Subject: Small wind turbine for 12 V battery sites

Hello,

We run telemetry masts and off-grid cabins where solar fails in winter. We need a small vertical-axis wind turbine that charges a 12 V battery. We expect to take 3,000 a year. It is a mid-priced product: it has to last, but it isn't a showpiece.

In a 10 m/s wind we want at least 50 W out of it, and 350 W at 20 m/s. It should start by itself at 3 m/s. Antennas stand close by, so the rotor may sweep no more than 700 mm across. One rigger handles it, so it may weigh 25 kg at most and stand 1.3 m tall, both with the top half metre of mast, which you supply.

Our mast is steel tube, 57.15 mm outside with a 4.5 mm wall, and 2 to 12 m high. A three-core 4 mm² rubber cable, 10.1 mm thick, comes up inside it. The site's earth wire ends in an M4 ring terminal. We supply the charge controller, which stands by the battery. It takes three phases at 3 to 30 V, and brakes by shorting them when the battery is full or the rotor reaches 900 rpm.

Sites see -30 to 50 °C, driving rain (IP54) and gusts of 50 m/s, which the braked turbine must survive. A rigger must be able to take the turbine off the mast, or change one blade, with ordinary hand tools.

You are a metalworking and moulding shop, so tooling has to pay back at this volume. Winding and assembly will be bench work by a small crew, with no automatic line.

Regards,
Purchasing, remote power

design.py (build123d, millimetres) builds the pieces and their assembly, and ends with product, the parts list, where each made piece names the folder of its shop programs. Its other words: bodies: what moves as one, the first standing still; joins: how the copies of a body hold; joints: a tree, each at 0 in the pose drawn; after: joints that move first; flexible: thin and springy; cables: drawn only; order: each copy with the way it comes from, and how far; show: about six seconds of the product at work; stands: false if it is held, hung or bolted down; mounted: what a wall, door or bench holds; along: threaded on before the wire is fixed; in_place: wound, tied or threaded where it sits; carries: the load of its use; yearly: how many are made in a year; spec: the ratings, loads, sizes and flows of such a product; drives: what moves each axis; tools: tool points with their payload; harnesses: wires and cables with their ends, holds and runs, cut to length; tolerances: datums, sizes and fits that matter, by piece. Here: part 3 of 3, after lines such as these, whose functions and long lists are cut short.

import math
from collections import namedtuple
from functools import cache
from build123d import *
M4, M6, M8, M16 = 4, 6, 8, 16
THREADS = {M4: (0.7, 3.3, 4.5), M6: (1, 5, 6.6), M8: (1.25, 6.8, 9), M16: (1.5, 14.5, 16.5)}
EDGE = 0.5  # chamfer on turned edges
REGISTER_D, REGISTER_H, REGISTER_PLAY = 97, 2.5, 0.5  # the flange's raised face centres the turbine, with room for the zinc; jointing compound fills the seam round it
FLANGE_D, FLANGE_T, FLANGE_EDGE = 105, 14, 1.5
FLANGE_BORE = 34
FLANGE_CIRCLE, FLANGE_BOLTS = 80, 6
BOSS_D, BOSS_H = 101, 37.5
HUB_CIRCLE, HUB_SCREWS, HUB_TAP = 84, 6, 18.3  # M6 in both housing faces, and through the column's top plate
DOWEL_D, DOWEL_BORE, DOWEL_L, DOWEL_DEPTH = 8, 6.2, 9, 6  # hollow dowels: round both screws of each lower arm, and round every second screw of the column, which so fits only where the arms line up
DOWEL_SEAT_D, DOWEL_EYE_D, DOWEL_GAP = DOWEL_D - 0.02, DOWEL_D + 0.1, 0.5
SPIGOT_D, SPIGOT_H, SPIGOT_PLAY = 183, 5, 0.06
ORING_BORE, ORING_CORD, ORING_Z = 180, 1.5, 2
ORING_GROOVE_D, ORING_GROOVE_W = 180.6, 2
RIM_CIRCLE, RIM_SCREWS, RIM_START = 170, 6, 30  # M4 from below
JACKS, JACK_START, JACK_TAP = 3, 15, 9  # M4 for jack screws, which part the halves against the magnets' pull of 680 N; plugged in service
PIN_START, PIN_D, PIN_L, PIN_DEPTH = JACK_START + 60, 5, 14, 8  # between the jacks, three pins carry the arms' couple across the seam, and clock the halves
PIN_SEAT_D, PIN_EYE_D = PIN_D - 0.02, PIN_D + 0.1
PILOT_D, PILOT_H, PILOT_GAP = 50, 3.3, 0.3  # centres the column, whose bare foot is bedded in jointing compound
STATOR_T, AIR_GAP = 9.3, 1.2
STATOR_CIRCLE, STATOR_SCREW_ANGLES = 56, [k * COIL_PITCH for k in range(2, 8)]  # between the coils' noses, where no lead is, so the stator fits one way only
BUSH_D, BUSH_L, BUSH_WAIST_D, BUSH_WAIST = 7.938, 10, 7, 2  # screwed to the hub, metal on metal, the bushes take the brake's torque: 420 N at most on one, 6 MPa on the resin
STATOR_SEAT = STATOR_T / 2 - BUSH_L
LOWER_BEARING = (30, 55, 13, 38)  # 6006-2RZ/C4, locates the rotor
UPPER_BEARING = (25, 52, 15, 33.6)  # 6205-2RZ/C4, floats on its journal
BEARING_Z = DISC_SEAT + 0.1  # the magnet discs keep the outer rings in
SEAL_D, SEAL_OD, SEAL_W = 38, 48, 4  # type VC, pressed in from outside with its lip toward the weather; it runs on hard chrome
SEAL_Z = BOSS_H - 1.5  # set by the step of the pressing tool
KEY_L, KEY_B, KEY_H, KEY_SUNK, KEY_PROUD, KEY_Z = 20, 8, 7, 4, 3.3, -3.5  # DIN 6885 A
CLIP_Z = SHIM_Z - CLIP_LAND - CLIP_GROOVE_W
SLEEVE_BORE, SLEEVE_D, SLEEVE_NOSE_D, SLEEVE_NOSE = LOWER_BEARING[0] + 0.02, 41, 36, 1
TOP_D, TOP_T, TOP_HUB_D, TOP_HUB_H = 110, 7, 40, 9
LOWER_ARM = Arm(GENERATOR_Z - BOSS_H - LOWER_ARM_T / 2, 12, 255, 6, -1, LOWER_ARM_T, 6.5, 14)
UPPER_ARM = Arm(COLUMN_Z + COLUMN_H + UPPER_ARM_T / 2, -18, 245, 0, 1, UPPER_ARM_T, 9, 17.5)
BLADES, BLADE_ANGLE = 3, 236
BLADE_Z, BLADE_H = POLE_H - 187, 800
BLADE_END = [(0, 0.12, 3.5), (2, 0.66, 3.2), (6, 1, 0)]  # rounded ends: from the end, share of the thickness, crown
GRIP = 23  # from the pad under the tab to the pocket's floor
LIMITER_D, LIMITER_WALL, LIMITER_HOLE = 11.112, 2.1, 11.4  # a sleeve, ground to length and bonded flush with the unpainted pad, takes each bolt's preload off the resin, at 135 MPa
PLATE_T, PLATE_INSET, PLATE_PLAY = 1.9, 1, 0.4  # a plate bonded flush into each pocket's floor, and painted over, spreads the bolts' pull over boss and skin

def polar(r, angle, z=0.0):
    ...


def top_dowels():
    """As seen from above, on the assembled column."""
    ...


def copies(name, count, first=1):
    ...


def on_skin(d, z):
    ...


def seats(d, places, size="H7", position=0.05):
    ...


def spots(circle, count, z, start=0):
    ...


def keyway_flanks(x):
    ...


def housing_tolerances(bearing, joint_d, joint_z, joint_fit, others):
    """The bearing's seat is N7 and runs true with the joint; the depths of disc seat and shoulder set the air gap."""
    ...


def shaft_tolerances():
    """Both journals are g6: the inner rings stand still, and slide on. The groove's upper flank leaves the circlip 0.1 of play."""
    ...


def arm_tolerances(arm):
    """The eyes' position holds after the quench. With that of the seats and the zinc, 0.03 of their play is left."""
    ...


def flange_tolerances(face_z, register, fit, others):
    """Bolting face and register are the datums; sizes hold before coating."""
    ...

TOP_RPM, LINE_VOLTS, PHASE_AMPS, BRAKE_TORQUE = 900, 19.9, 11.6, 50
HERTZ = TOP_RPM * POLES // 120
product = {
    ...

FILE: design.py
    "tolerances": {
        # The halves have 0.04 to 0.13 of play, and squeeze the O-ring by 15 to 20%
        "Lower housing": housing_tolerances(LOWER_BEARING, SPIGOT_D - SPIGOT_PLAY, -SPIGOT_H, "js7", [
            {"at": on_skin(ORING_GROOVE_D, -ORING_Z), "size": "h9", "ra": 1.6}, {"at": on_skin(SEAL_OD, SEAL_Z - SEAL_W / 2), "size": "H8", "position": 0.05},
            *seats(DOWEL_SEAT_D, spots(HUB_CIRCLE, HUB_SCREWS, BOSS_H - DOWEL_DEPTH / 2)), *seats(PIN_SEAT_D, spots(RIM_CIRCLE, JACKS, PIN_DEPTH / 2 - SPIGOT_H, PIN_START))]),
        "Upper housing": housing_tolerances(UPPER_BEARING, SPIGOT_D, SPIGOT_H, "H7", [
            {"at": on_skin(PILOT_D, BOSS_H - PILOT_H / 2), "size": "H8", "position": 0.05},
            *seats(DOWEL_SEAT_D, spots(HUB_CIRCLE, BLADES, BOSS_H - DOWEL_DEPTH / 2)), *seats(PIN_EYE_D, spots(RIM_CIRCLE, JACKS, SPIGOT_H + PIN_DEPTH / 2, -PIN_START), "H11")]),
        "Shaft": shaft_tolerances(),
        # The stub has 0.06 to 0.14 of play, and the register 0.24 or more over the zinc
        "Base flange": flange_tolerances(REGISTER_H, on_skin(REGISTER_D, REGISTER_H / 2), "H9", [{"at": on_skin(FLANGE_BORE, FLANGE_T / 2), "size": "H8", "position": 0.05}]),
        "Pole flange": flange_tolerances(0, on_skin(REGISTER_D - REGISTER_PLAY, -REGISTER_H / 2), "h9", seats(THREADS[M8][2], spots(FLANGE_CIRCLE, FLANGE_BOLTS, -REGISTER_H), "H13", 0.4)),
        "Lower arm": arm_tolerances(LOWER_ARM),
        "Upper arm": arm_tolerances(UPPER_ARM),
        "Blade sleeve": {"general": "ISO 2768-mK", "datums": [on_skin(LIMITER_D - LIMITER_WALL, 0)], "features": [{"at": on_skin(LIMITER_D - LIMITER_WALL, GRIP - PLATE_T), "place": 0.03}]},
        "Stator bush": {"general": "ISO 2768-mK", "datums": [on_skin(BUSH_WAIST_D, 0)], "features": [{"at": on_skin(BUSH_WAIST_D, BUSH_L), "place": 0.03}]},
        "Stator hub": {"general": "ISO 2768-mK", "datums": [on_skin(SLEEVE_NOSE_D - 2, -BEARING_Z), on_skin(SLEEVE_BORE, -STATOR_T)],
                       "features": [{"at": on_skin(SLEEVE_BORE, -STATOR_T), "size": "H7"}, {"at": on_skin(STATOR_CIRCLE, STATOR_SEAT), "place": 0.05},
                                    {"at": list(polar(SLEEVE_NOSE_D / 2, 45, CLIP_Z)), "place": 0.04}, *keyway_flanks(-(SLEEVE_BORE + KEY_PROUD) / 2)]},
        "Column foot": {"general": "ISO 2768-mK", "datums": [on_skin(HUB_CIRCLE, 0), on_skin(PILOT_D - SPIGOT_PLAY, -EDGE)],
                        "features": [{"at": on_skin(PILOT_D - SPIGOT_PLAY, -EDGE), "size": "h8"}, *seats(DOWEL_EYE_D, spots(HUB_CIRCLE, BLADES, DOWEL_GAP), "H11")]},
        # Cut on the welded column, from the foot's face, pilot and dowel eyes
        "Column top plate": {"general": "ISO 2768-mK", "datums": [[0, 0, 0]], "features": seats(DOWEL_SEAT_D, [(seat.X, -seat.Y, TOP_T / 2) for seat in top_dowels()])},
    },
    "stands": False,
    "mounted": ["Pole-1"],
    # A storm of 50 m/s on the braked rotor
    "carries": [{"on": copies("Blade outer shell", BLADES), "newtons": 600, "way": [0, 1, 0]}],
    "spec": {"size": [None, None, BLADE_Z + BLADE_H + BLADE_END[0][2]], "grams": 20000, "volts": 12, "watts": 400, "amps": PHASE_AMPS, "hz": HERTZ, "ka": 0.125, "bil_kv": 0.8,
             "watts_lost": 55, "cooling": "IC410", "ip": 54, "rpm": TOP_RPM, "use": "outdoor", "celsius": [-40, 80],
             "mates": [["Base flange-1", f"PCD {FLANGE_CIRCLE}"], ["Cable gland-1", "gland M16"]],
             "swap": {"pull": [0, 0, 1], "grip": "Shaft-1", "release": "Flange screw-1", "live": False, "tools": True},
             "loads": [{"joint": "rotor", "newton_metres": BRAKE_TORQUE}]},
}
